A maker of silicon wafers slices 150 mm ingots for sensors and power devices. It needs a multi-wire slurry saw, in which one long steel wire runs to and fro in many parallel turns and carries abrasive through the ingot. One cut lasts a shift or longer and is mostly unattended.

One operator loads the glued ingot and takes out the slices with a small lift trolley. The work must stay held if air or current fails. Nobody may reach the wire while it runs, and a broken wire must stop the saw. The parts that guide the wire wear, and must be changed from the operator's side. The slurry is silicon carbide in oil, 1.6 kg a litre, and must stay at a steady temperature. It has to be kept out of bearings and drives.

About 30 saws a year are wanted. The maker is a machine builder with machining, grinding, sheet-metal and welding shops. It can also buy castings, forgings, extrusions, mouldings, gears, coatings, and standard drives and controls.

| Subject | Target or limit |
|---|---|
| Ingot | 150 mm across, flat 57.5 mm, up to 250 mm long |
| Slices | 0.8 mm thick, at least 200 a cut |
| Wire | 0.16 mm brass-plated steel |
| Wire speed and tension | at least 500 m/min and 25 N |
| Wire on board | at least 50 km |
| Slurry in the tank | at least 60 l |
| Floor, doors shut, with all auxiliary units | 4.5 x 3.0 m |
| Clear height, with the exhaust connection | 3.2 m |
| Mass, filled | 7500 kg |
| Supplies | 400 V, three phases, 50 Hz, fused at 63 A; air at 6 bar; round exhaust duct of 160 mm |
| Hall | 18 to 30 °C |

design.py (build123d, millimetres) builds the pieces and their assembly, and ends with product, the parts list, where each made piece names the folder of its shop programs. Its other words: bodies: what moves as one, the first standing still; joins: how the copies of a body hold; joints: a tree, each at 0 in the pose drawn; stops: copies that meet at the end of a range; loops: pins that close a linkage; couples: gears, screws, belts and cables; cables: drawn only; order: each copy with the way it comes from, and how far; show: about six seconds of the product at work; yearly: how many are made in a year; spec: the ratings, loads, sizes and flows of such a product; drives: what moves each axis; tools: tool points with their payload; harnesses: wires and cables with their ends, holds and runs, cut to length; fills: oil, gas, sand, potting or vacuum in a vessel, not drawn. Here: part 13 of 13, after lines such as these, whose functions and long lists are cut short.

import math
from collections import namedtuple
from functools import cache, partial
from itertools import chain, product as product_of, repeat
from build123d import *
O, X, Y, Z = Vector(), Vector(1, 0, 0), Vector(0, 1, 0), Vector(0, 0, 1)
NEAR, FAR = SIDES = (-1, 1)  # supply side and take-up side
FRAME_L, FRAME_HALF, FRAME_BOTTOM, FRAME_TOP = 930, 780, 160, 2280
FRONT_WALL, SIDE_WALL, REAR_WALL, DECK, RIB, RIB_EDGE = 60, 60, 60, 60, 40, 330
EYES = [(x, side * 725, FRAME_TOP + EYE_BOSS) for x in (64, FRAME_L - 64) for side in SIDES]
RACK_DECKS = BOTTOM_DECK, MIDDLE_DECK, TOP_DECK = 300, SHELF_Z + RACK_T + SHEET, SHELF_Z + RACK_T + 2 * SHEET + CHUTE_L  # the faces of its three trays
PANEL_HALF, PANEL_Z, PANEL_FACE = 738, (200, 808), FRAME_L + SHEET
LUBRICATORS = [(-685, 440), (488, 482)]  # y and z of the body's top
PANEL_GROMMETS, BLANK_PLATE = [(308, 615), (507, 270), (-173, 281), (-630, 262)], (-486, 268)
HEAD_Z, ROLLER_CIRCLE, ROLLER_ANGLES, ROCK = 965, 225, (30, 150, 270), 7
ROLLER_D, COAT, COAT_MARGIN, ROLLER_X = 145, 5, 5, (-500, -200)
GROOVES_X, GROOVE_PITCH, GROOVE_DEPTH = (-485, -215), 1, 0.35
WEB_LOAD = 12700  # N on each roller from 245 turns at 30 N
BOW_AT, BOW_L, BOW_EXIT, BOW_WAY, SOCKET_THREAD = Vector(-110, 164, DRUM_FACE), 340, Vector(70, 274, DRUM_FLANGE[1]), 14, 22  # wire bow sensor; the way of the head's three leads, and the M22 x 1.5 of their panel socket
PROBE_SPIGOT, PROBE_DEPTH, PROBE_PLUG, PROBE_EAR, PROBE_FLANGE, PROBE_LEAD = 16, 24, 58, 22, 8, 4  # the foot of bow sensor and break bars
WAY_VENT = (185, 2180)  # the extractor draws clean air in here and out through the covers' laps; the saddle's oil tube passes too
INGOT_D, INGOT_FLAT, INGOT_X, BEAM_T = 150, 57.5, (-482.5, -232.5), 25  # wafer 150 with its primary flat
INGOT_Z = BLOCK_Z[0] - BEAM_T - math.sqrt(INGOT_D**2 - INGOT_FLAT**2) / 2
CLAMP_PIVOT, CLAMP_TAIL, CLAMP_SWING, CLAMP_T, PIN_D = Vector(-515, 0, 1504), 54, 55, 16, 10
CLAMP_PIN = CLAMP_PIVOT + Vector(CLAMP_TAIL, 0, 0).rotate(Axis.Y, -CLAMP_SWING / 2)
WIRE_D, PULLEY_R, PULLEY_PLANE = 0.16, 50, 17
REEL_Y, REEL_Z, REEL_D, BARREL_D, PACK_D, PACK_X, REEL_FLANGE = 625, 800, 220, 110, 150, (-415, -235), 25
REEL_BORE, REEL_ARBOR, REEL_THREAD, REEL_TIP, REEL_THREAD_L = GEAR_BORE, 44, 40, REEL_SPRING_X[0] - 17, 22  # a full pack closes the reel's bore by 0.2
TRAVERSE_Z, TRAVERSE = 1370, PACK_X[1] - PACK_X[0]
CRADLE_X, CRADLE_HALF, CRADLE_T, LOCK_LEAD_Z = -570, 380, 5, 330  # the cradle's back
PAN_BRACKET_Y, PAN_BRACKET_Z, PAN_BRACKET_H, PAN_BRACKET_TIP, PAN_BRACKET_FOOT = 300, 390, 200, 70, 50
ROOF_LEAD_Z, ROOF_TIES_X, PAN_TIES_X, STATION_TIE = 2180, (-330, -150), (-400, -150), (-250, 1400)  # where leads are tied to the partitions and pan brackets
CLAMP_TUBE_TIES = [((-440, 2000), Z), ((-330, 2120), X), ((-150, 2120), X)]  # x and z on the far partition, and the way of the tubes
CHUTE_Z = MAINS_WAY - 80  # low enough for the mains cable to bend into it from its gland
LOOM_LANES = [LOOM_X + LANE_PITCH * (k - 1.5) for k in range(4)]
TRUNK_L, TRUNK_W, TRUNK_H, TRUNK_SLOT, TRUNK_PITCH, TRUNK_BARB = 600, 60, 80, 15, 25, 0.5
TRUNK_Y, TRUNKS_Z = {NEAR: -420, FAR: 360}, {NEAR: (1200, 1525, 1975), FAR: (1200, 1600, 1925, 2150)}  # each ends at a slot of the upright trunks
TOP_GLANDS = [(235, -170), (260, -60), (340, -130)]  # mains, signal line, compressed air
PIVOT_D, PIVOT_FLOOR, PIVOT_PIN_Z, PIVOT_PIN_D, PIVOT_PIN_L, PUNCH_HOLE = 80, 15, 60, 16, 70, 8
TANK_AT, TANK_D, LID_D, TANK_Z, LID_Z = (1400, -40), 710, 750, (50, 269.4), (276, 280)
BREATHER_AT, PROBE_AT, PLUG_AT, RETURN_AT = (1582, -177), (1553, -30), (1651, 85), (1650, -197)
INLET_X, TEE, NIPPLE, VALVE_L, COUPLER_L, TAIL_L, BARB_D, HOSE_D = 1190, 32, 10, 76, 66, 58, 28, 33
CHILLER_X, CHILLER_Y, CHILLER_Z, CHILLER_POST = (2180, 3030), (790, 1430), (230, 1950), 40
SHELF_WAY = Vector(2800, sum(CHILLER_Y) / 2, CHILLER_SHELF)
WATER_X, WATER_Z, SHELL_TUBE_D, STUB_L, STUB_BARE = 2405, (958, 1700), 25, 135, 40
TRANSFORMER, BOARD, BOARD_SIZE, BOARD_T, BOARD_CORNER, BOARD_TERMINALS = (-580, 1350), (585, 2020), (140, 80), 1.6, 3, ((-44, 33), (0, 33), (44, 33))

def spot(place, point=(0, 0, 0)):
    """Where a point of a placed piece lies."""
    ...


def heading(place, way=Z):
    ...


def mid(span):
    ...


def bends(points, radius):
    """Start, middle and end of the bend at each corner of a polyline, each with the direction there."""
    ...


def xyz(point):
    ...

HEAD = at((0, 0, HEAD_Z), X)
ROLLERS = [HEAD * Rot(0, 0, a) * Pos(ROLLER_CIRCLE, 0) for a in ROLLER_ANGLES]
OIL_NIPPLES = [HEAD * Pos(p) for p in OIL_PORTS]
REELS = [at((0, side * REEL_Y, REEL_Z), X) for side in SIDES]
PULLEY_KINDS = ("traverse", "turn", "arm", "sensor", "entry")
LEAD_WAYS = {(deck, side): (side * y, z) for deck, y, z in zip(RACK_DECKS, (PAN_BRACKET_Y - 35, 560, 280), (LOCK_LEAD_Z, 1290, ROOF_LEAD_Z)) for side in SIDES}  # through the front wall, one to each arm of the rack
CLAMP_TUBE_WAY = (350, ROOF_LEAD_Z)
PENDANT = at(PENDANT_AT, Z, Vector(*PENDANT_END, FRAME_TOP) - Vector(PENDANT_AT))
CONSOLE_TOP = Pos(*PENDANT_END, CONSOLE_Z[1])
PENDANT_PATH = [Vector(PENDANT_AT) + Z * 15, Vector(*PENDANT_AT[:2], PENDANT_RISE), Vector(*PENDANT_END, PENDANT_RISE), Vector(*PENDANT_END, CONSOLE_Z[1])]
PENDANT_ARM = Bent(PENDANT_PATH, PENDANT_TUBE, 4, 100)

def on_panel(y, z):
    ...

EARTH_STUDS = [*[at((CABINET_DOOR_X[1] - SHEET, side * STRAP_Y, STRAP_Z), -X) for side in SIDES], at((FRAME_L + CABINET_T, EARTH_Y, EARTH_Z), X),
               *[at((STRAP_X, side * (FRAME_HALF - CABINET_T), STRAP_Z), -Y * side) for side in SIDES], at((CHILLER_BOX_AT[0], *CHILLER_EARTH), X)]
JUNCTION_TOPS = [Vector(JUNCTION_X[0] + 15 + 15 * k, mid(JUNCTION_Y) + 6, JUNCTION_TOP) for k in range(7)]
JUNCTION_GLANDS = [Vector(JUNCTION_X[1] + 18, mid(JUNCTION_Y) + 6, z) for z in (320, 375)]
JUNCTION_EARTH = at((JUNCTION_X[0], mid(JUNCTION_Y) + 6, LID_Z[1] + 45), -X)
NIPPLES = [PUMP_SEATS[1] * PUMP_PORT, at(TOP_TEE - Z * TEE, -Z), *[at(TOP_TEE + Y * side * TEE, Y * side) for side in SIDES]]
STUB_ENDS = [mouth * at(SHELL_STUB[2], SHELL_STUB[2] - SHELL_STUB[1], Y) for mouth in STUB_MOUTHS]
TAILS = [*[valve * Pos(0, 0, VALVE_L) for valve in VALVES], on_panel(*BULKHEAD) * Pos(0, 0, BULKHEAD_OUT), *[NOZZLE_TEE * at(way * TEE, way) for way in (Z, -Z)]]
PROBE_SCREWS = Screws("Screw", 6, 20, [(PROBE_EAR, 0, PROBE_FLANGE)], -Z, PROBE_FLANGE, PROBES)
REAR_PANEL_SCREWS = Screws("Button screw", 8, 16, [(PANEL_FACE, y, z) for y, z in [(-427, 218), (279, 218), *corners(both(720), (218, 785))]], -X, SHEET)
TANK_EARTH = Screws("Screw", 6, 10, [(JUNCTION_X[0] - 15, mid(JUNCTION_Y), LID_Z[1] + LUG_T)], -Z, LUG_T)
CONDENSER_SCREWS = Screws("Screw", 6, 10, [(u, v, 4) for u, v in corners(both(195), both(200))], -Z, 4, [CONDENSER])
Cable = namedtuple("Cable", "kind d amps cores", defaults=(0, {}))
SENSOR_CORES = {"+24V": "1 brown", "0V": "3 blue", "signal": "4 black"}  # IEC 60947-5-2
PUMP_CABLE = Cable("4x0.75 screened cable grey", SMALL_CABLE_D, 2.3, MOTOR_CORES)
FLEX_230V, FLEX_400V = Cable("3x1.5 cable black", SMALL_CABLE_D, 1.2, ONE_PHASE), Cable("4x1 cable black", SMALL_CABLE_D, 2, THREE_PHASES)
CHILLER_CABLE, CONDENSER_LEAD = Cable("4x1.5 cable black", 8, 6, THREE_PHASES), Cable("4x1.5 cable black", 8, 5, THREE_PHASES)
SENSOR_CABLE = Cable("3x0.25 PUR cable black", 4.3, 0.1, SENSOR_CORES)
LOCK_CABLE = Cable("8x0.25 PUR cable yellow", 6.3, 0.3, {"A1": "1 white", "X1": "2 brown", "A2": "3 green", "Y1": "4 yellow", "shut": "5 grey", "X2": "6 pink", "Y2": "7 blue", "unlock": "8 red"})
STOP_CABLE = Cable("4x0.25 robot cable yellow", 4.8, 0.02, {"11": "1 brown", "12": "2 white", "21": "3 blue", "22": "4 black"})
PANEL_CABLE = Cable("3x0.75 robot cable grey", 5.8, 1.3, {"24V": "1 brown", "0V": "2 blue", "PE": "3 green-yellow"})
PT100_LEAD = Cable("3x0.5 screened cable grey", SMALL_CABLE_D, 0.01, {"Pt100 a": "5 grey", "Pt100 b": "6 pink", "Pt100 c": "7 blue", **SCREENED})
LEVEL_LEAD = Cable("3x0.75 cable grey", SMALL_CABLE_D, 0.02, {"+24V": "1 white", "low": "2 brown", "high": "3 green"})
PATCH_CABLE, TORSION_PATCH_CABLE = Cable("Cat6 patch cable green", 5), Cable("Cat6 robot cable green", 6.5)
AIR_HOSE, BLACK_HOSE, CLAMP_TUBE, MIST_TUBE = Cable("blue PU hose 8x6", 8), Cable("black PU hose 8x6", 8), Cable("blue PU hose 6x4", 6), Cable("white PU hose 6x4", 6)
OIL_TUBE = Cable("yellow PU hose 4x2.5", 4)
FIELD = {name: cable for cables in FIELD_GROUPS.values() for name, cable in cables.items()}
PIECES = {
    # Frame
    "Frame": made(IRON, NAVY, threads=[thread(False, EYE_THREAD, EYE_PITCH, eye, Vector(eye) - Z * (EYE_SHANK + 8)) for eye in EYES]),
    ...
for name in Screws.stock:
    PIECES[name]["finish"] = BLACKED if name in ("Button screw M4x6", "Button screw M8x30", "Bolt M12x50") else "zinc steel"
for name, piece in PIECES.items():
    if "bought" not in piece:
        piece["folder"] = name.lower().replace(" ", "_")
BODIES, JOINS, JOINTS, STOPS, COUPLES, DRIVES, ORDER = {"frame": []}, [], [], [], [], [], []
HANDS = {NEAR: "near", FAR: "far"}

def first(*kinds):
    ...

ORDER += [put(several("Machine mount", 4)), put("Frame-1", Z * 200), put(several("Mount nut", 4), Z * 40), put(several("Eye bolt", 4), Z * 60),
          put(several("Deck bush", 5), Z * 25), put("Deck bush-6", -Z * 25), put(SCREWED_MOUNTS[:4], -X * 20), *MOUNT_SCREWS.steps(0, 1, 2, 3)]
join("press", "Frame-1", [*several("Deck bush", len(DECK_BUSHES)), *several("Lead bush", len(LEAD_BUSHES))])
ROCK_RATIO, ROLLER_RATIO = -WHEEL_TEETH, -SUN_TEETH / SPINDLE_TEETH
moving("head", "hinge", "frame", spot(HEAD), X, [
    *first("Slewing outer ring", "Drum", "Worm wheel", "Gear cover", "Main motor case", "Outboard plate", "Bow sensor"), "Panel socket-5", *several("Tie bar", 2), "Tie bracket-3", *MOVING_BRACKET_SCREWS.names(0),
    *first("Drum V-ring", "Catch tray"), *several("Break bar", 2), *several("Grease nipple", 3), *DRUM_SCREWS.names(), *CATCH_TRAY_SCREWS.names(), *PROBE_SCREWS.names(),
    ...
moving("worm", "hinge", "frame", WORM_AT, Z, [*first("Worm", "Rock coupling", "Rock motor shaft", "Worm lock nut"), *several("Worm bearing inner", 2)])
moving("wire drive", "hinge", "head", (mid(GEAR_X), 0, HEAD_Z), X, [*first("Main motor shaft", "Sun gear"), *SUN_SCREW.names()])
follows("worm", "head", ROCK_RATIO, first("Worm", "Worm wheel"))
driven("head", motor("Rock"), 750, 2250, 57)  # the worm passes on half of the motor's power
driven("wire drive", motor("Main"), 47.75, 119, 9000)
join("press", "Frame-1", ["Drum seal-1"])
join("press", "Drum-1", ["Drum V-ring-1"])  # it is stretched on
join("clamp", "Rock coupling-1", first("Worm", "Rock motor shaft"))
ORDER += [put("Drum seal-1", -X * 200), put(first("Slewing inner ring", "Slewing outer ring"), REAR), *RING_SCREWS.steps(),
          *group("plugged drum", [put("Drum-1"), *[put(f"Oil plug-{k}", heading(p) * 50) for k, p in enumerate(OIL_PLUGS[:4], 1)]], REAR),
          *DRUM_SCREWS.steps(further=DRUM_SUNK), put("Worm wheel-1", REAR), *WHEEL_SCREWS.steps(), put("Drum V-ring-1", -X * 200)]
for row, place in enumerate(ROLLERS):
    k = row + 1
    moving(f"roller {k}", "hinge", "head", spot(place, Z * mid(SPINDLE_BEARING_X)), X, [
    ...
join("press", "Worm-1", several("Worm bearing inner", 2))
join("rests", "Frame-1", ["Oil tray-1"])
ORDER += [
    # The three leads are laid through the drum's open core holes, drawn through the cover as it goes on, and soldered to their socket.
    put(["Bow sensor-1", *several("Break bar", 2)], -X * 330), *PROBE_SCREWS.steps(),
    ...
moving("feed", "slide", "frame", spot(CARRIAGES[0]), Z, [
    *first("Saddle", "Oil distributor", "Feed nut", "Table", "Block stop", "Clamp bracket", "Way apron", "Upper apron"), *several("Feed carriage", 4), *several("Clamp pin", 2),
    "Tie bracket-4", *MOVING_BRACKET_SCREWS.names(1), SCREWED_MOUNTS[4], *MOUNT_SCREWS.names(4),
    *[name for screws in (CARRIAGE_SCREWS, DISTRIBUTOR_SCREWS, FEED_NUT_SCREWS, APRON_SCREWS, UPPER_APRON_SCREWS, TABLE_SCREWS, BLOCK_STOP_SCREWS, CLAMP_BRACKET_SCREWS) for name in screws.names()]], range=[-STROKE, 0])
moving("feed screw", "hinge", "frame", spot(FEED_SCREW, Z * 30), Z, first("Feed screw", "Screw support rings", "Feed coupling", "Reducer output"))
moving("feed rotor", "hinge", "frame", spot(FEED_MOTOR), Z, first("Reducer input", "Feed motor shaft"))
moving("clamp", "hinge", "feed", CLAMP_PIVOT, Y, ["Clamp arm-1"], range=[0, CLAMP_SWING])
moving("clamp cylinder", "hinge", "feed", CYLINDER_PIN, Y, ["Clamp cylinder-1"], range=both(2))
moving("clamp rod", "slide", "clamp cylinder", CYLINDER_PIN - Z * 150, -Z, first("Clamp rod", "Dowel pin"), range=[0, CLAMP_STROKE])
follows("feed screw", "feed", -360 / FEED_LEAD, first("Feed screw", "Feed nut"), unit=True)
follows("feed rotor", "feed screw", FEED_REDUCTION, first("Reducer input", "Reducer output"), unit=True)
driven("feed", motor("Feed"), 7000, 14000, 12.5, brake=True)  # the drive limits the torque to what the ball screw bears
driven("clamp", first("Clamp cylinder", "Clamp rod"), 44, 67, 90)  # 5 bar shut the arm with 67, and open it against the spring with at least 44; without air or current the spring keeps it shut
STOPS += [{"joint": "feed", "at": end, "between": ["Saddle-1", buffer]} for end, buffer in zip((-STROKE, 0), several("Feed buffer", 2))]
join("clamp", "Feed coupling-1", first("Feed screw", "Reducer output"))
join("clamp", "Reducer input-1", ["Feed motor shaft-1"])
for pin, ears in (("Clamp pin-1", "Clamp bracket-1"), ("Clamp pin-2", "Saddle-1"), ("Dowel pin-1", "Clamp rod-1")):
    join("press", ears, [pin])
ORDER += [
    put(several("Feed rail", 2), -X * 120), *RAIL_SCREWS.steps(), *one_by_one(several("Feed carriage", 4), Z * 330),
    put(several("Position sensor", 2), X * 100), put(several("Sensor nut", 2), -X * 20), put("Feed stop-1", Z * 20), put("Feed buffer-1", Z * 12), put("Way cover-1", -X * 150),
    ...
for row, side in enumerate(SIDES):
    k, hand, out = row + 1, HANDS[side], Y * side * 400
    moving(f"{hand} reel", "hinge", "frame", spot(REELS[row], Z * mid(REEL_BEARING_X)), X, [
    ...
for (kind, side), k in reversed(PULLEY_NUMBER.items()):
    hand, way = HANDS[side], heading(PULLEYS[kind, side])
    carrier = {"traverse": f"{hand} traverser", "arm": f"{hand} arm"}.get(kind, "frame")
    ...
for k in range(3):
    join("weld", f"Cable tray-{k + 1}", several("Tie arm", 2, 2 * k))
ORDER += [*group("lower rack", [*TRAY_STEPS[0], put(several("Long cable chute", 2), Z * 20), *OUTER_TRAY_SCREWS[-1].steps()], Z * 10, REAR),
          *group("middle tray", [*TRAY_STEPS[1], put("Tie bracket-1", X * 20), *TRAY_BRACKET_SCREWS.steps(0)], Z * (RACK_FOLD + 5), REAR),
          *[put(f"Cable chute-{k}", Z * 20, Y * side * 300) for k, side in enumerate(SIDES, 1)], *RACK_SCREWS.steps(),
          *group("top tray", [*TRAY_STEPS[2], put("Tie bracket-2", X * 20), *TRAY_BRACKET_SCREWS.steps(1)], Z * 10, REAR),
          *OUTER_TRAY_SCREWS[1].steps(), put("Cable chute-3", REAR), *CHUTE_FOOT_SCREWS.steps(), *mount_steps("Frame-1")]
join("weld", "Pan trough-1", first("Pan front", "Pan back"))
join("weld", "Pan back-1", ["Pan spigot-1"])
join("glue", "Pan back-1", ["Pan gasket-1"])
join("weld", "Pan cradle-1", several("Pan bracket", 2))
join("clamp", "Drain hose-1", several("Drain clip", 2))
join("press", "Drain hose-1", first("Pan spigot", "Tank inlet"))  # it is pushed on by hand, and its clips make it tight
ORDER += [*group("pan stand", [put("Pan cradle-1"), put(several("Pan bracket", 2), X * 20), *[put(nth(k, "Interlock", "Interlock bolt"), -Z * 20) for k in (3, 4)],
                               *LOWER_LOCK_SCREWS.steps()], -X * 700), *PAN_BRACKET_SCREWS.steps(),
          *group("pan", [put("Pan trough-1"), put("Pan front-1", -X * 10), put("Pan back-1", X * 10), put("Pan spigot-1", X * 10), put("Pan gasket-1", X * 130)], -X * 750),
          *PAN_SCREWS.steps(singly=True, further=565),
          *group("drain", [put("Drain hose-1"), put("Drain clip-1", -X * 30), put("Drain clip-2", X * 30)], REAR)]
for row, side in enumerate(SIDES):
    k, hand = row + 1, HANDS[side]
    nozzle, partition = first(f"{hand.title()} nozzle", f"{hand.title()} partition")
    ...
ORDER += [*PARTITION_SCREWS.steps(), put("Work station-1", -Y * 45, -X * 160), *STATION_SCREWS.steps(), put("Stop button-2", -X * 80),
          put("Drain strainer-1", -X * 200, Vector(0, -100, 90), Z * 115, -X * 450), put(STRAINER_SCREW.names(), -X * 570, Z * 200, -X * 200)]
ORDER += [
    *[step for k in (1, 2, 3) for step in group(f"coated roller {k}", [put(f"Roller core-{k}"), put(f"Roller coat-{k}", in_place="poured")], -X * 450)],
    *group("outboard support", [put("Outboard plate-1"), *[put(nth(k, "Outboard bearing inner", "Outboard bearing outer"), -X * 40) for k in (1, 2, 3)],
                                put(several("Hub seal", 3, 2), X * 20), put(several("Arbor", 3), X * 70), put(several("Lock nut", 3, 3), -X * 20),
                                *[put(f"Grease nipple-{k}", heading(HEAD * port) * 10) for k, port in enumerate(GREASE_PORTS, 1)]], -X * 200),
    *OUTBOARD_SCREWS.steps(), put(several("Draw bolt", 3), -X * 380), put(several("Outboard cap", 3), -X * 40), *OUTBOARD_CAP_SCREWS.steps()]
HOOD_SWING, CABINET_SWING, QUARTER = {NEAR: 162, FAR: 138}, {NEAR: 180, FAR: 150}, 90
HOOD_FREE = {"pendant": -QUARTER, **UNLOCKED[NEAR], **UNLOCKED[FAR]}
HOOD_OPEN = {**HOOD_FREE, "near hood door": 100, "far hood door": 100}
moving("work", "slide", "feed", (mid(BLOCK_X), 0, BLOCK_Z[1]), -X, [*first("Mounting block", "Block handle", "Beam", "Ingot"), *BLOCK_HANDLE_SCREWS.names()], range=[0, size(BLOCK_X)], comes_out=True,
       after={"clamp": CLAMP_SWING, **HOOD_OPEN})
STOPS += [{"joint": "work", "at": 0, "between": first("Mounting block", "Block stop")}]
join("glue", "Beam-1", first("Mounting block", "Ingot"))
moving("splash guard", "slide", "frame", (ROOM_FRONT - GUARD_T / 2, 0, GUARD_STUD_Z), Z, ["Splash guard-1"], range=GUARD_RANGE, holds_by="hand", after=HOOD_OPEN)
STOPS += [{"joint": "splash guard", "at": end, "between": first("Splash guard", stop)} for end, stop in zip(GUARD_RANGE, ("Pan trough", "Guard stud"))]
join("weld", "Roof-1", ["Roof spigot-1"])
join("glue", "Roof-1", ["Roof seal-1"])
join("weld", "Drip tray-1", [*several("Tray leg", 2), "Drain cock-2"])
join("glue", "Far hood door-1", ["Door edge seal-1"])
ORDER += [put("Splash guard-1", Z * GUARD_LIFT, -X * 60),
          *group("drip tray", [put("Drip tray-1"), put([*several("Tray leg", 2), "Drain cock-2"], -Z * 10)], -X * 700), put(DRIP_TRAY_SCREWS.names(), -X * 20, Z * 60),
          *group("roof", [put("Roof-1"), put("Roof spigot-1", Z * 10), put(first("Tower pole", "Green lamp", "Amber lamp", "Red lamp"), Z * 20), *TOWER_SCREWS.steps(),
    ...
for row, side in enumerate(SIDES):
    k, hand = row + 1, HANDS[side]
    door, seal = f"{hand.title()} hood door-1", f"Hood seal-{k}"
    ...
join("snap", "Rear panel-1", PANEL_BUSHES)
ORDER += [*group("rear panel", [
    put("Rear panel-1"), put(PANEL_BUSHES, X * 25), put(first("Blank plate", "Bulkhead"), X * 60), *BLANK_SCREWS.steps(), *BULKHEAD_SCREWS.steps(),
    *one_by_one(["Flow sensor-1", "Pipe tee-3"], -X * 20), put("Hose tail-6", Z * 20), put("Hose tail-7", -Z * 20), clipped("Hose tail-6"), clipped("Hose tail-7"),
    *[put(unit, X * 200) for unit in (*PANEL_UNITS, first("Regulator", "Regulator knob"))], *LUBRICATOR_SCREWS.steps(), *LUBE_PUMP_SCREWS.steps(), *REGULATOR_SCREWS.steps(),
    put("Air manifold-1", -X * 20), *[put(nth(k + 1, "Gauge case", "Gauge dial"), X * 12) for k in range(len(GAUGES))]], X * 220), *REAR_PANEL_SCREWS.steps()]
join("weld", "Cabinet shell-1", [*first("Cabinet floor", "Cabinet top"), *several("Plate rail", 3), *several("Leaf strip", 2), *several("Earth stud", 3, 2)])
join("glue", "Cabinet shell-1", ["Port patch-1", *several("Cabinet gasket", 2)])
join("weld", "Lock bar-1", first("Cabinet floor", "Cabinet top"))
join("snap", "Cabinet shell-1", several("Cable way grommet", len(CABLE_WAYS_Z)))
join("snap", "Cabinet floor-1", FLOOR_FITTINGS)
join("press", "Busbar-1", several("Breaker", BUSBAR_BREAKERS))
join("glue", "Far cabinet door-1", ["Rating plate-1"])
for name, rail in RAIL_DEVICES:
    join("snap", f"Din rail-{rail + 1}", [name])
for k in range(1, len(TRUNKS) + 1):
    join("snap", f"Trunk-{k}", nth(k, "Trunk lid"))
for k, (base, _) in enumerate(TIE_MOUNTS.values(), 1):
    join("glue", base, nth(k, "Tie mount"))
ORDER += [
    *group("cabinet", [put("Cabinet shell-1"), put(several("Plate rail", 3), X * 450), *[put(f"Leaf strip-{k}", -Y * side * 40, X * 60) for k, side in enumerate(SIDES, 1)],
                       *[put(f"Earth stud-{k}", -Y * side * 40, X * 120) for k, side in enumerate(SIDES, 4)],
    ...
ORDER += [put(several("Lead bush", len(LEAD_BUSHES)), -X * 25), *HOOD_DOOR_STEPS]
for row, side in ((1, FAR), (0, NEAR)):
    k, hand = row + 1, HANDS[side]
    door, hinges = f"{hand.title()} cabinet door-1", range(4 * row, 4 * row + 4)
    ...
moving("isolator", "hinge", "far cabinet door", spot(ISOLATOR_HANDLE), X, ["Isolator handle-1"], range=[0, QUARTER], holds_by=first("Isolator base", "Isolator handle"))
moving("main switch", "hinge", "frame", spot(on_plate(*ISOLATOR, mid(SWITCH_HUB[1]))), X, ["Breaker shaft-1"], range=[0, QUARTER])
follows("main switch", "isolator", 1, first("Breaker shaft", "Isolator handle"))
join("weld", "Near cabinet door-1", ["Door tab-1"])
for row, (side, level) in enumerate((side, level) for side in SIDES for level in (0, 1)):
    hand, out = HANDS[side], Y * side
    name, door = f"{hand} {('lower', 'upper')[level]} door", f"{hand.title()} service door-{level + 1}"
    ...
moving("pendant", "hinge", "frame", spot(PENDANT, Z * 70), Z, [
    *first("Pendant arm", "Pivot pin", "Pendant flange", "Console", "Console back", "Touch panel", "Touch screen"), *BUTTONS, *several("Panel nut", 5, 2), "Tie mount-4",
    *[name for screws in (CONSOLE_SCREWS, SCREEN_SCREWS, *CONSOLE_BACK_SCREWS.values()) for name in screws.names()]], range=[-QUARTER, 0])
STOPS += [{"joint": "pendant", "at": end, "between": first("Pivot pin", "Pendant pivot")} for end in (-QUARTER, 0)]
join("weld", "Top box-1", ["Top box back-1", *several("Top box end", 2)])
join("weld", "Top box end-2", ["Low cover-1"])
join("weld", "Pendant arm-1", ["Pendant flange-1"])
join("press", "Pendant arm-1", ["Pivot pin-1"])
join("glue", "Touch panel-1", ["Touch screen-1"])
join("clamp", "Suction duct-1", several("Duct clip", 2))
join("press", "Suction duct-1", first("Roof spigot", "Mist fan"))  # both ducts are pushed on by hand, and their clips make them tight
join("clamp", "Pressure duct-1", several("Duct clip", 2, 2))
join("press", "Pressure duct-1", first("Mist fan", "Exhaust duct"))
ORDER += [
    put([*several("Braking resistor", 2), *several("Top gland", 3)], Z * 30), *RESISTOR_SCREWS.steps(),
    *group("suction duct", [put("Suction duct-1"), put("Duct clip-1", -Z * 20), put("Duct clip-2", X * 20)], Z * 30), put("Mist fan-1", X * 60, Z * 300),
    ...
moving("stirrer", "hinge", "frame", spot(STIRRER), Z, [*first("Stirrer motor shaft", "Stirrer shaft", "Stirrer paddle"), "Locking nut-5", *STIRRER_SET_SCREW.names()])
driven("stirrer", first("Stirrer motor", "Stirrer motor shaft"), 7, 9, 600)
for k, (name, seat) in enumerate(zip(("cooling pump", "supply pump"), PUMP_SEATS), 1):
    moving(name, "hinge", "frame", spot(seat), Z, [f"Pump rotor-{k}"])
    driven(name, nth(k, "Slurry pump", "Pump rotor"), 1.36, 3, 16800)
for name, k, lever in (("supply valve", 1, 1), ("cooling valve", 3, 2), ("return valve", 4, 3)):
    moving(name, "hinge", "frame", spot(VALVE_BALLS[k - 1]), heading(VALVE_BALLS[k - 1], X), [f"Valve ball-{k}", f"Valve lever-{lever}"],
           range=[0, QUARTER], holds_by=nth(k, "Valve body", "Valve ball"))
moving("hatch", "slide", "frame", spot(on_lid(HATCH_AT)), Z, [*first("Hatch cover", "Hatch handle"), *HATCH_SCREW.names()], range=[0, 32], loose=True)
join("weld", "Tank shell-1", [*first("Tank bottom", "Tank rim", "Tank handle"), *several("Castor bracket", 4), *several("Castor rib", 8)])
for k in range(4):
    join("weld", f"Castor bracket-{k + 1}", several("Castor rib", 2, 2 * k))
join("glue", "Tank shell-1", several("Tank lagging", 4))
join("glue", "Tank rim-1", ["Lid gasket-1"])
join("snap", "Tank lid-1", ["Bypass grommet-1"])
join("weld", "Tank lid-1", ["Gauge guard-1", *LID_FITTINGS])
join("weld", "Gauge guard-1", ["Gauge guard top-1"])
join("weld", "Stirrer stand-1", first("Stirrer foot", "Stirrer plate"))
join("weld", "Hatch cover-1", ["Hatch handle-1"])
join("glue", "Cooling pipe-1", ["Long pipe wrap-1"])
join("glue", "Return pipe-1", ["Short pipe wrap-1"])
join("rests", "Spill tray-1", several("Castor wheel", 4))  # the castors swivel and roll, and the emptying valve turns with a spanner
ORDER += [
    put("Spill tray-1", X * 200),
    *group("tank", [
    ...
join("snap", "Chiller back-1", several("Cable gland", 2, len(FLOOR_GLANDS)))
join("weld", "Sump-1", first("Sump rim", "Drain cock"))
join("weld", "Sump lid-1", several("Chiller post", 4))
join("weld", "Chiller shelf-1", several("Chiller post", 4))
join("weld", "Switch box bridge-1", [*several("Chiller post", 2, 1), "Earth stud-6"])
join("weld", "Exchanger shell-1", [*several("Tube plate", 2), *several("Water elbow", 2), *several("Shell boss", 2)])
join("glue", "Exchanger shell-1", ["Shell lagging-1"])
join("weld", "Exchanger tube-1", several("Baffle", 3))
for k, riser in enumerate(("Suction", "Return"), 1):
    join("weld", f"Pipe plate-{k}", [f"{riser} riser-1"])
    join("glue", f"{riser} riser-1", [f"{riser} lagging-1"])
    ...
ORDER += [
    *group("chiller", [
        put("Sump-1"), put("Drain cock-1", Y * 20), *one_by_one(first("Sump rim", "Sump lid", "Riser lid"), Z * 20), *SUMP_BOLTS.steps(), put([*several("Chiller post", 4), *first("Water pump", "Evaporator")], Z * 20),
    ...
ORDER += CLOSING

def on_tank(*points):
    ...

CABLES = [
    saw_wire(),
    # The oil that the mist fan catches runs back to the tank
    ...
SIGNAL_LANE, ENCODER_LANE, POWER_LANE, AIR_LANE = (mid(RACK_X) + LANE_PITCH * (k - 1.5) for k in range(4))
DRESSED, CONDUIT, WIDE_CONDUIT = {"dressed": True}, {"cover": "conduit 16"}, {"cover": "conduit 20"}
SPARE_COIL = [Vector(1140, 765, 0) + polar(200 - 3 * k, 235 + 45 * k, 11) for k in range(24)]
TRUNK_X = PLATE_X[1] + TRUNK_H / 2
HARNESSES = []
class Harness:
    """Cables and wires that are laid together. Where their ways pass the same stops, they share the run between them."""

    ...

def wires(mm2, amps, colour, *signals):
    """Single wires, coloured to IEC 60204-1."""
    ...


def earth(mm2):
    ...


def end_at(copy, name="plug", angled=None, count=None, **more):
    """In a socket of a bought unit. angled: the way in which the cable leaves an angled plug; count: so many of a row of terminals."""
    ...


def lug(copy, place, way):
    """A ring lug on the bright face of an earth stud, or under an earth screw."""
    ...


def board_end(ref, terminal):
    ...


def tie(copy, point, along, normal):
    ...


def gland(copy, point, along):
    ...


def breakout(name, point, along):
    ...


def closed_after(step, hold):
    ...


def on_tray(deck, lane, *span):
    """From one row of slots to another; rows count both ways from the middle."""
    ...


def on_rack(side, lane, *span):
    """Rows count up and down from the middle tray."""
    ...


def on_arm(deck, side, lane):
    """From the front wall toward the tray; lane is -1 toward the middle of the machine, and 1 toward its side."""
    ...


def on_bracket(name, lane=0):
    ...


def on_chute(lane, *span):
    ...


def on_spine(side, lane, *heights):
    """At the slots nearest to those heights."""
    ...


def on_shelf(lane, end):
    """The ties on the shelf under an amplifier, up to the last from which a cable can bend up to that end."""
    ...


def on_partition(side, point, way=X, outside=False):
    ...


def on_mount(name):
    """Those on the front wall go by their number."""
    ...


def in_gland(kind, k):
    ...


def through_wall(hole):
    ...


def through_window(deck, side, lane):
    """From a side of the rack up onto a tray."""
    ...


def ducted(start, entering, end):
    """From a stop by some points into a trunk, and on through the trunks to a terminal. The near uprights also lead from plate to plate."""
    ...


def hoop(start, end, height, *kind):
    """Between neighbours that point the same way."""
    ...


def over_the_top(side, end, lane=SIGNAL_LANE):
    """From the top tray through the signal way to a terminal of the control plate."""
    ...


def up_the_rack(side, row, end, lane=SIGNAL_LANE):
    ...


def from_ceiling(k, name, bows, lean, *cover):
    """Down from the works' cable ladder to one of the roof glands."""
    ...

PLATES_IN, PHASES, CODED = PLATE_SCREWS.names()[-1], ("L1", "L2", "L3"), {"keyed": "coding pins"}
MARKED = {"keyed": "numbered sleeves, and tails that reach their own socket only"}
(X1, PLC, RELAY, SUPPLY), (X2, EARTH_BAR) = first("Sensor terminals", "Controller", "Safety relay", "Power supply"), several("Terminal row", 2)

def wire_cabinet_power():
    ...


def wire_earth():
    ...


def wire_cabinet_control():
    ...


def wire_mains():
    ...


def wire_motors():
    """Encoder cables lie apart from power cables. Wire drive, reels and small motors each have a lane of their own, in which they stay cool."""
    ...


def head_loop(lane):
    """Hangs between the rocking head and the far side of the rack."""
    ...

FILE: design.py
def wire_signals():
    loom = Harness("Sensors and guards", PLATES_IN)

    def field(name, start, *way, onward):
        loom.lay(name, FIELD[name], start, *way, *onward(end_at(X1, name)))

    for k, side in enumerate(SIDES, 1):
        top, middle, lower, bottom = partial(over_the_top, side), *[partial(up_the_rack, side, row) for row in (1, -1, -6)]
        roof = [*[on_partition(side, (x, ROOF_LEAD_Z)) for x in ROOF_TIES_X], *through_wall(LEAD_WAYS[TOP_DECK, side]), *on_arm(TOP_DECK, side, -side)]
        loom.lay(f"lock {k}", LOCK_CABLE, end_at(f"Interlock-{k}"), *roof, *top(end_at(RELAY, f"lock {k}", **CODED)))
        pan = [tie(f"Pan bracket-{k}", (x, side * (PAN_BRACKET_Y - CRADLE_T / 2), PAN_BRACKET_Z), X, -Y * side) for x in PAN_TIES_X]
        loom.lay(f"lock {k + 2}", LOCK_CABLE, end_at(f"Interlock-{k + 2}"), *pan, *through_wall(LEAD_WAYS[BOTTOM_DECK, side]), *on_arm(BOTTOM_DECK, side, -1), *bottom(end_at(RELAY, f"lock {k + 2}", **CODED)))
        hole = LEAD_WAYS[MIDDLE_DECK, side]
        arm = on_arm(MIDDLE_DECK, side, 1)
        wall = [breakout(f"{HANDS[side]} wall", (-12, *hole), X) if side == NEAR else through_wall(hole)[0], through_wall(hole)[1], *arm]
        bridge = Cable("4x0.25 screened PUR cable black", 5.3, 0.03, {"+10V": "1 brown", f"SIG{k}P": "2 white", f"SIG{k}N": "4 black", "GND": "3 blue", "GND, screen": "5 bare"})
        loom.lay("", bridge, end_at(f"Tension sensor-{k}"), on_mount(k), (-48, side * 535, 1250), *wall, *middle(board_end(f"J{k + 1}", BOARD_TERMINALS[2 * k - 2])))
        field(f"slide {k}", end_at(f"Slide body-{k}", angled=-Y * side), (480, side * 570, 1330), arm[-1], onward=middle)
        if side == NEAR:
            station = [on_partition(side, STATION_TIE, outside=True), *wall]
            loom.lay("stop 2", STOP_CABLE, end_at("Stop button-2", **MARKED), *station, *middle(end_at(RELAY, "stop 2", **CODED)))
            field("station", end_at("Work station-1", **MARKED), *station, onward=middle)
            field("light", end_at("Work light-1", **MARKED), *roof, onward=top)
            field("tower", end_at("Tower pole-1", **MARKED), *roof, onward=top)
            field("flow", end_at("Flow sensor-1"), (760, -545, 940), onward=lower)
        else:
            field("head", end_at("Panel socket-5", "front"), on_bracket("head", 2), *head_loop(SIGNAL_LANE), onward=lower)
            field("head home", end_at("Position sensor-3"), onward=lower)
            field("air", end_at("Air manifold-1"), onward=partial(up_the_rack, side, -3))
            for n, name in enumerate(("feed low", "feed high"), 1):
                field(name, end_at(f"Position sensor-{n}"), *[(210, 100, 1860), (250, 105, CHUTE_Z + 15)] * (n == 1), *on_chute(1.5, 2), (420, 70, 2010), (470, 225, TOP_DECK + 10), roof[-1], onward=top)
            for name in ("clamp", "release"):
                field(name, end_at("Clamp valve-1", name, **MARKED), *roof[-3:], onward=top)
    probes = Harness("Head probes", PROBE_SCREWS.names()[-1])
    inside = breakout("Drum", spot(HEAD, BOW_EXIT - Z * 60), X)
    for copy, signals in (("Bow sensor-1", ("+24V", "0V", "bow")), ("Break bar-1", ("break 1",)), ("Break bar-2", ("break 2",))):
        end = end_at(copy, **MARKED)
        pins = list(SENSOR_CORES.values())[-len(signals):]
        probes.lay("head", SENSOR_CABLE._replace(d=PROBE_LEAD, cores=dict(zip(signals, pins))), end_at("Panel socket-5", "back"), inside, (30, -end.point.Y / 2, HEAD_Z + 20), end)
    Harness("Works network", "Top gland-1").lay("", TORSION_PATCH_CABLE, *from_ceiling(2, "Works network", [(254, 2640), (178, 2790), (162, 2920), (180, 2985)], -0.4, WIDE_CONDUIT),
                                                (*TOP_GLANDS[1], FRAME_TOP - DECK), (330, -180, TOP_DECK + 15), *on_arm(TOP_DECK, NEAR, -1)[1:], (SIGNAL_LANE, -230, TOP_DECK + 35),
                                                *over_the_top(NEAR, end_at(PLC, "works"), ENCODER_LANE))


def wire_pendant():
    """Its three cables twist by a quarter turn between the pivot and the rack, where they hang in a loop."""
    loom = Harness("Pendant", "Pivot pin-1")
    arm = [spot(CONSOLE_TOP, X * 5), *[p for bend in bends(PENDANT_PATH[::-1], PENDANT_ARM.radius)[1:3] for p, _ in bend], spot(PENDANT, (0, PIVOT_PIN_D + 1, PIVOT_PIN_Z)), *[spot(PENDANT, -Z * z) for z in (30, 160)]]
    for tag, cable, start, end in (("touch panel", PANEL_CABLE, end_at("Touch panel-1", "supply"), end_at(X1, "panel")), ("", TORSION_PATCH_CABLE, end_at("Touch panel-1", "network"), end_at(PLC, "panel")),
                                   ("stop 1", STOP_CABLE, end_at("Stop button-1", angled=Z), end_at(RELAY, "stop 1", **CODED))):
        loom.lay(tag, cable, start, on_mount("console"), {"cover": "braid"}, *arm, (270, 570, 1960), (450, 500, 1885), (620, 490, 1880), (678, 535, 1910), *up_the_rack(FAR, 5, end, ENCODER_LANE))
    buttons = Harness("Push buttons", "Pivot pin-1")
    for k in range(1, 5):
        start, end = end_at(f"Push button-{k}", "terminals"), end_at("Touch panel-1", f"button {k}", **CODED)
        buttons.lay(f"button {k}", wires(0.5, 0.02, "blue", "13", "14", "X1", "X2"), start, DRESSED, (end.point.X, start.point.Y, start.point.Z), end)


def wire_tank():
    """Four cables plug in under the cabinet, so that the tank can be rolled out."""
    inner, outer, box = Harness("Tank sockets", PLATES_IN), Harness("Tank cables", "@tank"), "Junction box-1"
    tops, gather = [gland(box, top + Z * 4, Z) for top in JUNCTION_TOPS], breakout("Gather", (1265, -72, 665), Vector(1, -0.3, -1.4))
    stirrer = FLEX_230V._replace(amps=0.8)
    for k, (name, tag, cable, top) in enumerate((("pump 1", "pump 1", PUMP_CABLE, 1), ("pump 2", "pump 2", PUMP_CABLE, 3), ("sensors", "tank", FIELD["tank"], 6), ("stirrer", "Q9", stirrer, 5)), 1):
        back = end_at(f"Panel socket-{k}", "back")
        outer.lay(tag, cable, end_at(f"Panel socket-{k}", "front", keyed="turned keyways"), gather, tops[top], end_at(box, f"{name} in"))
        if cable is PUMP_CABLE:
            inner.lay(tag, cable, back, *on_spine(NEAR, 2, 1025), *on_shelf(1, end_at(f"Inverter-{k}", "power")), end_at(f"Inverter-{k}", "power"))
        elif cable is stirrer:
            inner.lay(tag, cable, back, (1165, 50, 880), on_mount("stirrer"), end_at(X2, "stirrer"))
        else:
            z = TRUNKS_Z[FAR][0]
            inner.lay(tag, cable, back, *ducted(*on_spine(NEAR, 0, 985), [(LOOM_LANES[0], 16, 1030), (TRUNK_X, 0, z - 90), (TRUNK_X, 0, z), (TRUNK_X, TRUNK_Y[FAR], z)], end_at(X1, "tank")))
    sides = [gland(box, point - X * 10, X) for point in JUNCTION_GLANDS]
    for name, tag, cable, copy, *way, terminals in (
            ("Cooling pump", "pump 1", PUMP_CABLE, "Slurry pump-1", (1170, -20, 640), (1300, -95, 610), tops[0], "pump 1 out"),
            ("Supply pump", "pump 2", PUMP_CABLE, "Slurry pump-2", (1400, 280, 585), (1350, 275, 480), (1310, 200, 335), (1300, 30, 335), (1305, -60, 480), (1335, -95, 565), tops[2], "pump 2 out"),
            ("Stirrer", "Q9", stirrer, "Stirrer motor-1", tops[4], "stirrer out"),
            ("Slurry probe", "tank", PT100_LEAD, "Slurry probe-1", *on_tank((1635, -65, 66), (1600, -108, 66), (1530, -120, 78)), sides[1], "probe"),
            ("Level switch", "tank", LEVEL_LEAD, "Level switch-1", *on_tank((1500, -165, 25)), sides[0], "level")):
        Harness(name, "@tank").lay(tag, cable, end_at(copy, "lead"), *way, end_at(box, terminals))
    Harness("Level gauge", "@tank").lay("tank", LEVEL_LEAD, end_at("Level gauge-1", "lead"), *on_tank((1355, -375, 25)), end_at("Level switch-1", "gauge"))
    start, hole, end = end_at(box, "PE"), spot(JUNCTION_EARTH), lug("Tank lid-1", TANK_EARTH.own[0], -Y)
    Harness("Tank earth", "@tank").lay("", earth(2.5), start, DRESSED, (end.point.X, hole.Y, hole.Z), (end.point.X, end.point.Y - 18, hole.Z), end.point - Y * 18, end)


def wire_auxiliaries():
    def conduit_end(k):
        hold = in_gland("Cable gland", k)
        return [breakout(f"Conduit end {k}", hold.point + hold.way * 25, hold.way), hold]

    def to_near_trunk(hold, end):
        slot = max(TRUNK_Y[NEAR] - TRUNK_L / 2 + TRUNK_PITCH, hold.point.Y)
        return ducted(hold, [hold.point + Z * 80, *[(TRUNK_X, slot, TRUNKS_Z[NEAR][0] - drop) for drop in (120, 0)]], end)

    pump = FLEX_230V._replace(amps=0.2)
    Harness("Oil pump 1", PLATES_IN).lay("Q9", pump, end_at("Lube pump-1", "lead"), (990, -555, 650), *to_near_trunk(in_gland("Cable gland", 1), end_at(X2, "oil pump 1")))
    Harness("Oil pump 2", PLATES_IN).lay("Q9", pump, end_at("Lube pump-2", "lead"), in_gland("Cable gland", 2), end_at(X2, "oil pump 2"))
    Harness("Panel cooler", "Isolator base-1").lay("Q9", FLEX_230V, end_at("Panel cooler-1", "lead"), (1330, 560, 1475), on_mount("cooler"), (1335, 735, 1400), (1290, 670, 1290), (1305, 735, 1190), on_mount("hinge"), on_mount("wall"),
                                                   (1080, 640, 900), end_at(X2, "panel cooler"))
    Harness("Oil cooler supply", "Oil cooler-1").lay("Q4", FLEX_400V, end_at("Oil cooler-1", "supply"), (940, 1260, 25), (915, 1150, 4), (915, 900, 4), (990, 770, 200), in_gland("Cable gland", 3), end_at(X2, "oil cooler"))
    # Two conduits take the oil cooler's alarm and the chiller's set point from the near corner of the cabinet along the floor; the spare length of the chiller's supply lies in a coil
    Harness("Oil cooler alarm", "Oil cooler-1").lay("oil cooler", FIELD["oil cooler"], end_at("Oil cooler-1", "alarm"), CONDUIT, (930, 1330, 25), (880, 1150, 11), (880, 600, 11), (860, -300, 11), (882, -540, 11), (897, -640, 16),
                                                    (915, -750, 70), (951, -795, 313), (998, -790, 494), (1056, -760, 644), conduit_end(4)[0], *to_near_trunk(in_gland("Cable gland", 4), end_at(X1, "oil cooler")))
    behind = CHILLER_Y[1] + 150
    Harness("Chiller set point", "Oil cooler-1").lay("chiller", FIELD["chiller"], end_at("Chiller control-1", "set point"), *conduit_end(7)[::-1], CONDUIT, (2840, behind, 200), (2600, behind, 11), (1100, behind, 11), (860, 1350, 11),
                                                     (845, 900, 11), (825, 250, 11), (808, -330, 11), (840, -560, 11), (865, -720, 20), (905, -810, 130), (935, -825, 400), (975, -800, 560), (1015, -755, 680),
                                                     conduit_end(5)[0], *to_near_trunk(in_gland("Cable gland", 5), end_at(X1, "chiller")))
    Harness("Chiller supply", "Oil cooler-1").lay("Q5", CHILLER_CABLE, end_at("Chiller control-1", "supply"), *conduit_end(8)[::-1], CONDUIT, (2900, behind - 40, 200), (2660, behind - 40, 11), (2100, behind - 40, 11), (1900, 1300, 11),
                                                  (1880, 1050, 11), (1700, 800, 11), (1330, 650, 36), (1120, 640, 34), *SPARE_COIL[::-1], (965, 700, 110), (965, 735, 300), (970, 735, 560), *conduit_end(6), end_at(X2, "chiller"))


def wire_chiller():
    """Its switch box feeds the water pump and the condensing unit, and reads the water sensor in the evaporator."""
    loom, box = Harness("Chiller", CONDENSER_SCREWS.names()[-1]), "Chiller control-1"
    loom.lay("water pump", FLEX_400V._replace(amps=0.7), end_at("Water pump-1", "lead"), (2610, 1230, 440), on_mount("sump"), end_at(box, "pump", keyed="turned keyways"))
    loom.lay("compressor", CONDENSER_LEAD, end_at("Condensing unit-1", "lead"), SHELF_WAY + (10, 45, 0), on_mount("bridge top"), on_mount("bridge foot"), (2865, 1150, 580), (2895, 1090, 520),
             end_at(box, "condenser", keyed="turned keyways"))
    loom.lay("water", SENSOR_CABLE, end_at("Evaporator-1", "lead"), (2830, 1055, 610), (2900, 1010, 570), end_at(box, "sensor"))
    start, end = end_at(box, "PE"), lug("Earth stud-6", EARTH_STUDS[5], -Z)
    loom.lay("", earth(2.5), *hoop(start, end, 25, DRESSED))

def lay_air():
    """5 bar from the regulator to the clamp valve and to the two lubricators, whose mist oils the gears and the worm."""
    air, rack, arm = Harness("Air and saddle oil", "Top gland-1"), on_rack(FAR, AIR_LANE, 5, -3), on_arm(TOP_DECK, FAR, 1)
    down = [arm[-1], (POWER_LANE - 10, 350, TOP_DECK + 35), through_window(TOP_DECK, FAR, AIR_LANE), *rack]
    air.lay("", AIR_HOSE, *from_ceiling(3, "Works air", [(262, 2600), (272, 2740), (322, 2830), (298, 2980)], 0.3, WIDE_CONDUIT), (*TOP_GLANDS[2], FRAME_TOP - DECK), (370, -30, TOP_DECK + 30), (450, 240, TOP_DECK + 35),
            *down, (770, 330, 700), (FRAME_L - 50, *PANEL_GROMMETS[0]), end_at("Regulator-1", "in"))
    air.lay("", AIR_HOSE, end_at("Clamp valve-1", "air"), (400, 375, TOP_DECK + 15), *down, end_at("Air manifold-1", "valve"))
    outside = [[(x, y - 2.5, z) for x in (FRAME_L - 15, PANEL_FACE + 15)] for y, z in PANEL_GROMMETS]
    feeds = Harness("Lubricator air and ring oil", REAR_PANEL_SCREWS.names()[-1])
    feeds.lay("", BLACK_HOSE, end_at("Air manifold-1", "lubricator 2"), (895, 470, 520), (870, 500, 330), *outside[1], spot(on_panel(*LUBRICATORS[1]), (-95, -100, 60)), end_at("Lubricator body-2", "air"))
    feeds.lay("", AIR_HOSE, end_at("Air manifold-1", "lubricator 1"), *on_rack(FAR, AIR_LANE, -6), *on_tray(BOTTOM_DECK, AIR_LANE, 3, -3), (815, -530, 300), *outside[3],
              spot(on_panel(*LUBRICATORS[0]), (-20, -205, 60)), spot(on_panel(*LUBRICATORS[0]), (-95, -100, 55)), end_at("Lubricator body-1", "air"))
    # The oil tubes pass the same grommets. That of the saddle hangs in a U beside the far rail.
    beside = [[(x, y + 4.5, z) for x in (PANEL_FACE + 15, FRAME_L - 25)] for y, z in PANEL_GROMMETS]
    upper, lower, riding = (closed_after("@saddle", on_mount(k)) for k in (3, 4, 5))  # before the upper apron hides them
    air.lay("", OIL_TUBE, end_at("Lube pump-2", "beside"), (960, 735, 420), (975, 680, 290), (985, 550, 270), *beside[1], (810, 540, 400), *on_rack(FAR, AIR_LANE, -5, -4), rack[-1], *down[-2::-1], *arm[-2::-1],
            (200, 270, 2185), *through_wall(WAY_VENT)[::-1], upper, lower, (-14, 185, 1800), (-56, 185, 1765), (-102, 185, 1815), riding, (-96, 165, 2045), (-84, 110, 2045),
            end_at("Oil distributor-1", "in", after="Oil distributor-1"))
    feeds.lay("", OIL_TUBE, end_at("Lube pump-1", "below"), (960, -640, 310), *beside[3], (830, -590, 330), (770, -480, 335), *on_tray(BOTTOM_DECK, POWER_LANE, -3, -2), (620, -130, 330), (400, -110, 320),
              on_mount("rib"), (280, -90, 485), (140, -10, 490), end_at("Slewing outer ring-1", "oil"))
    mist = Harness("Oil mist", REAR_PANEL_SCREWS.names()[-1])
    mist.lay("", MIST_TUBE, end_at("Lubricator body-1", "mist"), (830, -560, 370), *on_tray(BOTTOM_DECK, ENCODER_LANE, -3, 3), *on_rack(FAR, ENCODER_LANE, -6, -4), (600, 500, 910), end_at("Mist nozzle-1", "mist"))
    mist.lay("", MIST_TUBE, end_at("Lubricator body-2", "mist"), *on_rack(FAR, POWER_LANE, -5, -4), (730, 420, 840), (740, 130, 850), (720, 10, 990), on_bracket("head"), end_at("Mist lance-1", "mist"))
    tubes = Harness("Clamp tubes", PLATES_IN)  # they hang in a loop that rolls out as the saddle goes down
    for port in ("port 1", "port 2"):
        tubes.lay("", CLAMP_TUBE, end_at("Clamp cylinder-1", port), on_bracket("saddle"), {"cover": "spiral"}, (-444, 230, 1590), (-442, 310, 1545), (-440, 385, 1650),
                  *[on_partition(FAR, point, way) for point, way in CLAMP_TUBE_TIES], through_wall(CLAMP_TUBE_WAY)[0], breakout("Wall", (FRONT_WALL + 40, *CLAMP_TUBE_WAY), X), (150, 375, 2140), end_at("Clamp valve-1", port))


for lay_out in (wire_cabinet_power, wire_earth, wire_cabinet_control, wire_mains, wire_motors, wire_signals, wire_pendant, wire_tank, wire_auxiliaries, wire_chiller, lay_air):
    lay_out()


# ---------------------------------------------------------------- Product


def wire_run(turns):
    """Rollers, reels and pulleys after so many turns of the main motor."""
    wire = -360 * turns * ROLLER_RATIO * ROLLER_D
    return {"wire drive": 360 * turns, **{f"{hand} reel": round(-wire / PACK_D) for hand in HANDS.values()},
            **{f"{HANDS[side]} {kind} pulley": round(way * wire / (2 * PULLEY_R)) for side in SIDES for kind, way in zip(PULLEY_KINDS, (-1, 1, 1, 1, -1))}}


def cutting(turns, depth, rock, lay, arms):
    return {**wire_run(turns), "feed": -depth, "head": rock, "near traverser": lay, "far traverser": -lay, "near arm": arms, "far arm": arms,
            "stirrer": 90 * turns, "cooling pump": 720 * turns, "supply pump": 720 * turns}


product = {
    "name": "Multi-wire slurry saw",
    "yearly": 30,
    "pieces": PIECES,
    "bodies": BODIES,
    "joins": JOINS,
    "joints": JOINTS,
    "stops": STOPS,
    "loops": [{"between": ["clamp rod", "clamp"], "at": xyz(CLAMP_PIN), "axis": xyz(Y)}],
    "couples": COUPLES,
    "drives": DRIVES,
    "tools": [{"on": "Table-1", "at": [mid(INGOT_X), 0, INGOT_Z], "payload_kg": 25}],
    "cables": CABLES,
    "harnesses": [harness.entry() for harness in HARNESSES],
    "order": ORDER,
    "show": [{"move": HOOD_FREE, "seconds": 0.4}, {"move": HOOD_OPEN, "seconds": 0.8},
             {"move": cutting(2, 60, ROCK, TRAVERSE / 2, 8), "seconds": 1.2, "steady": True},
             {"move": cutting(5, 140, -ROCK, -TRAVERSE / 2, -8), "seconds": 1.6, "steady": True},
             {"move": cutting(3, 210, ROCK, TRAVERSE / 4, 8), "seconds": 1.4, "steady": True},
             {"move": cutting(4, 0, 0, 0, 0), "seconds": 1},
             {"move": {"clamp": CLAMP_SWING}, "seconds": 0.4}],
    "fills": [{"in": "Tank shell-1", "of": "mineral oil", "litres": 75},
              {"in": "Sump-1", "of": "water", "litres": 120}],
    "spec": {
        "grams": 6590000,
        "volts": 400, "watts": 28000, "rpm": 1320, "wafer": 150, "bar": 0.6, "range_c": [18, 30],
        "wetted": first("Pan trough", "Pan front", "Pan back", "Near nozzle", "Far nozzle", "Roller coat", "Tank shell", "Tank bottom", "Stirrer paddle", "Exchanger tube"),
        "meets": ["silicon carbide slurry in oil"],
        "flows": [{"of": "oil", "bar": 3, "in": xyz(spot(OIL_NIPPLES[0], Z * 35)), "out": xyz(spot(OIL_NIPPLES[1], Z * 35)), "bore": 8},
                  {"of": "slurry", "bar": 0.6, "in": xyz(spot(NIPPLES[1])), "out": xyz(spot(TAILS[0], Z * (TAIL_L - 5))), "open": {"supply valve": 0}, "shut": {"supply valve": QUARTER}, "bore": 18},
                  {"of": "slurry", "bar": 0.6, "in": xyz(spot(STUB_ENDS[0], -Z * 5)), "out": xyz(spot(STUB_ENDS[1], -Z * 5)), "bore": 9},
                  {"of": "water", "bar": 2, **{end: [WATER_X, CHILLER_Y[0], z] for end, z in zip(("in", "out"), WATER_Z)}, "bore": 20}],
        "loads": [{"on": f"Roller core-{k}", "newtons": WEB_LOAD, "way": xyz(heading(place, -X)), "at": xyz(spot(place, Z * mid(GROOVES_X)))} for k, place in enumerate(ROLLERS, 1)],
        "mates": [["Frame-1", "M36", xyz(EYES[0]), xyz(Z)], ["Gear cover-1", "G1/2", xyz(spot(OIL_NIPPLES[0])), xyz(X)],
                  ["Bulkhead-1", "NPT 1", xyz(spot(TAILS[4])), xyz(X)], ["Lid socket-1", "G1/2", [*PROBE_AT, LID_Z[1] + 22], xyz(Z)],
                  *[[f"Reel spindle-{k}", "M40x1.5", xyz(spot(place, Z * REEL_TIP)), xyz(-X)] for k, place in enumerate(REELS, 1)]],
    },
}
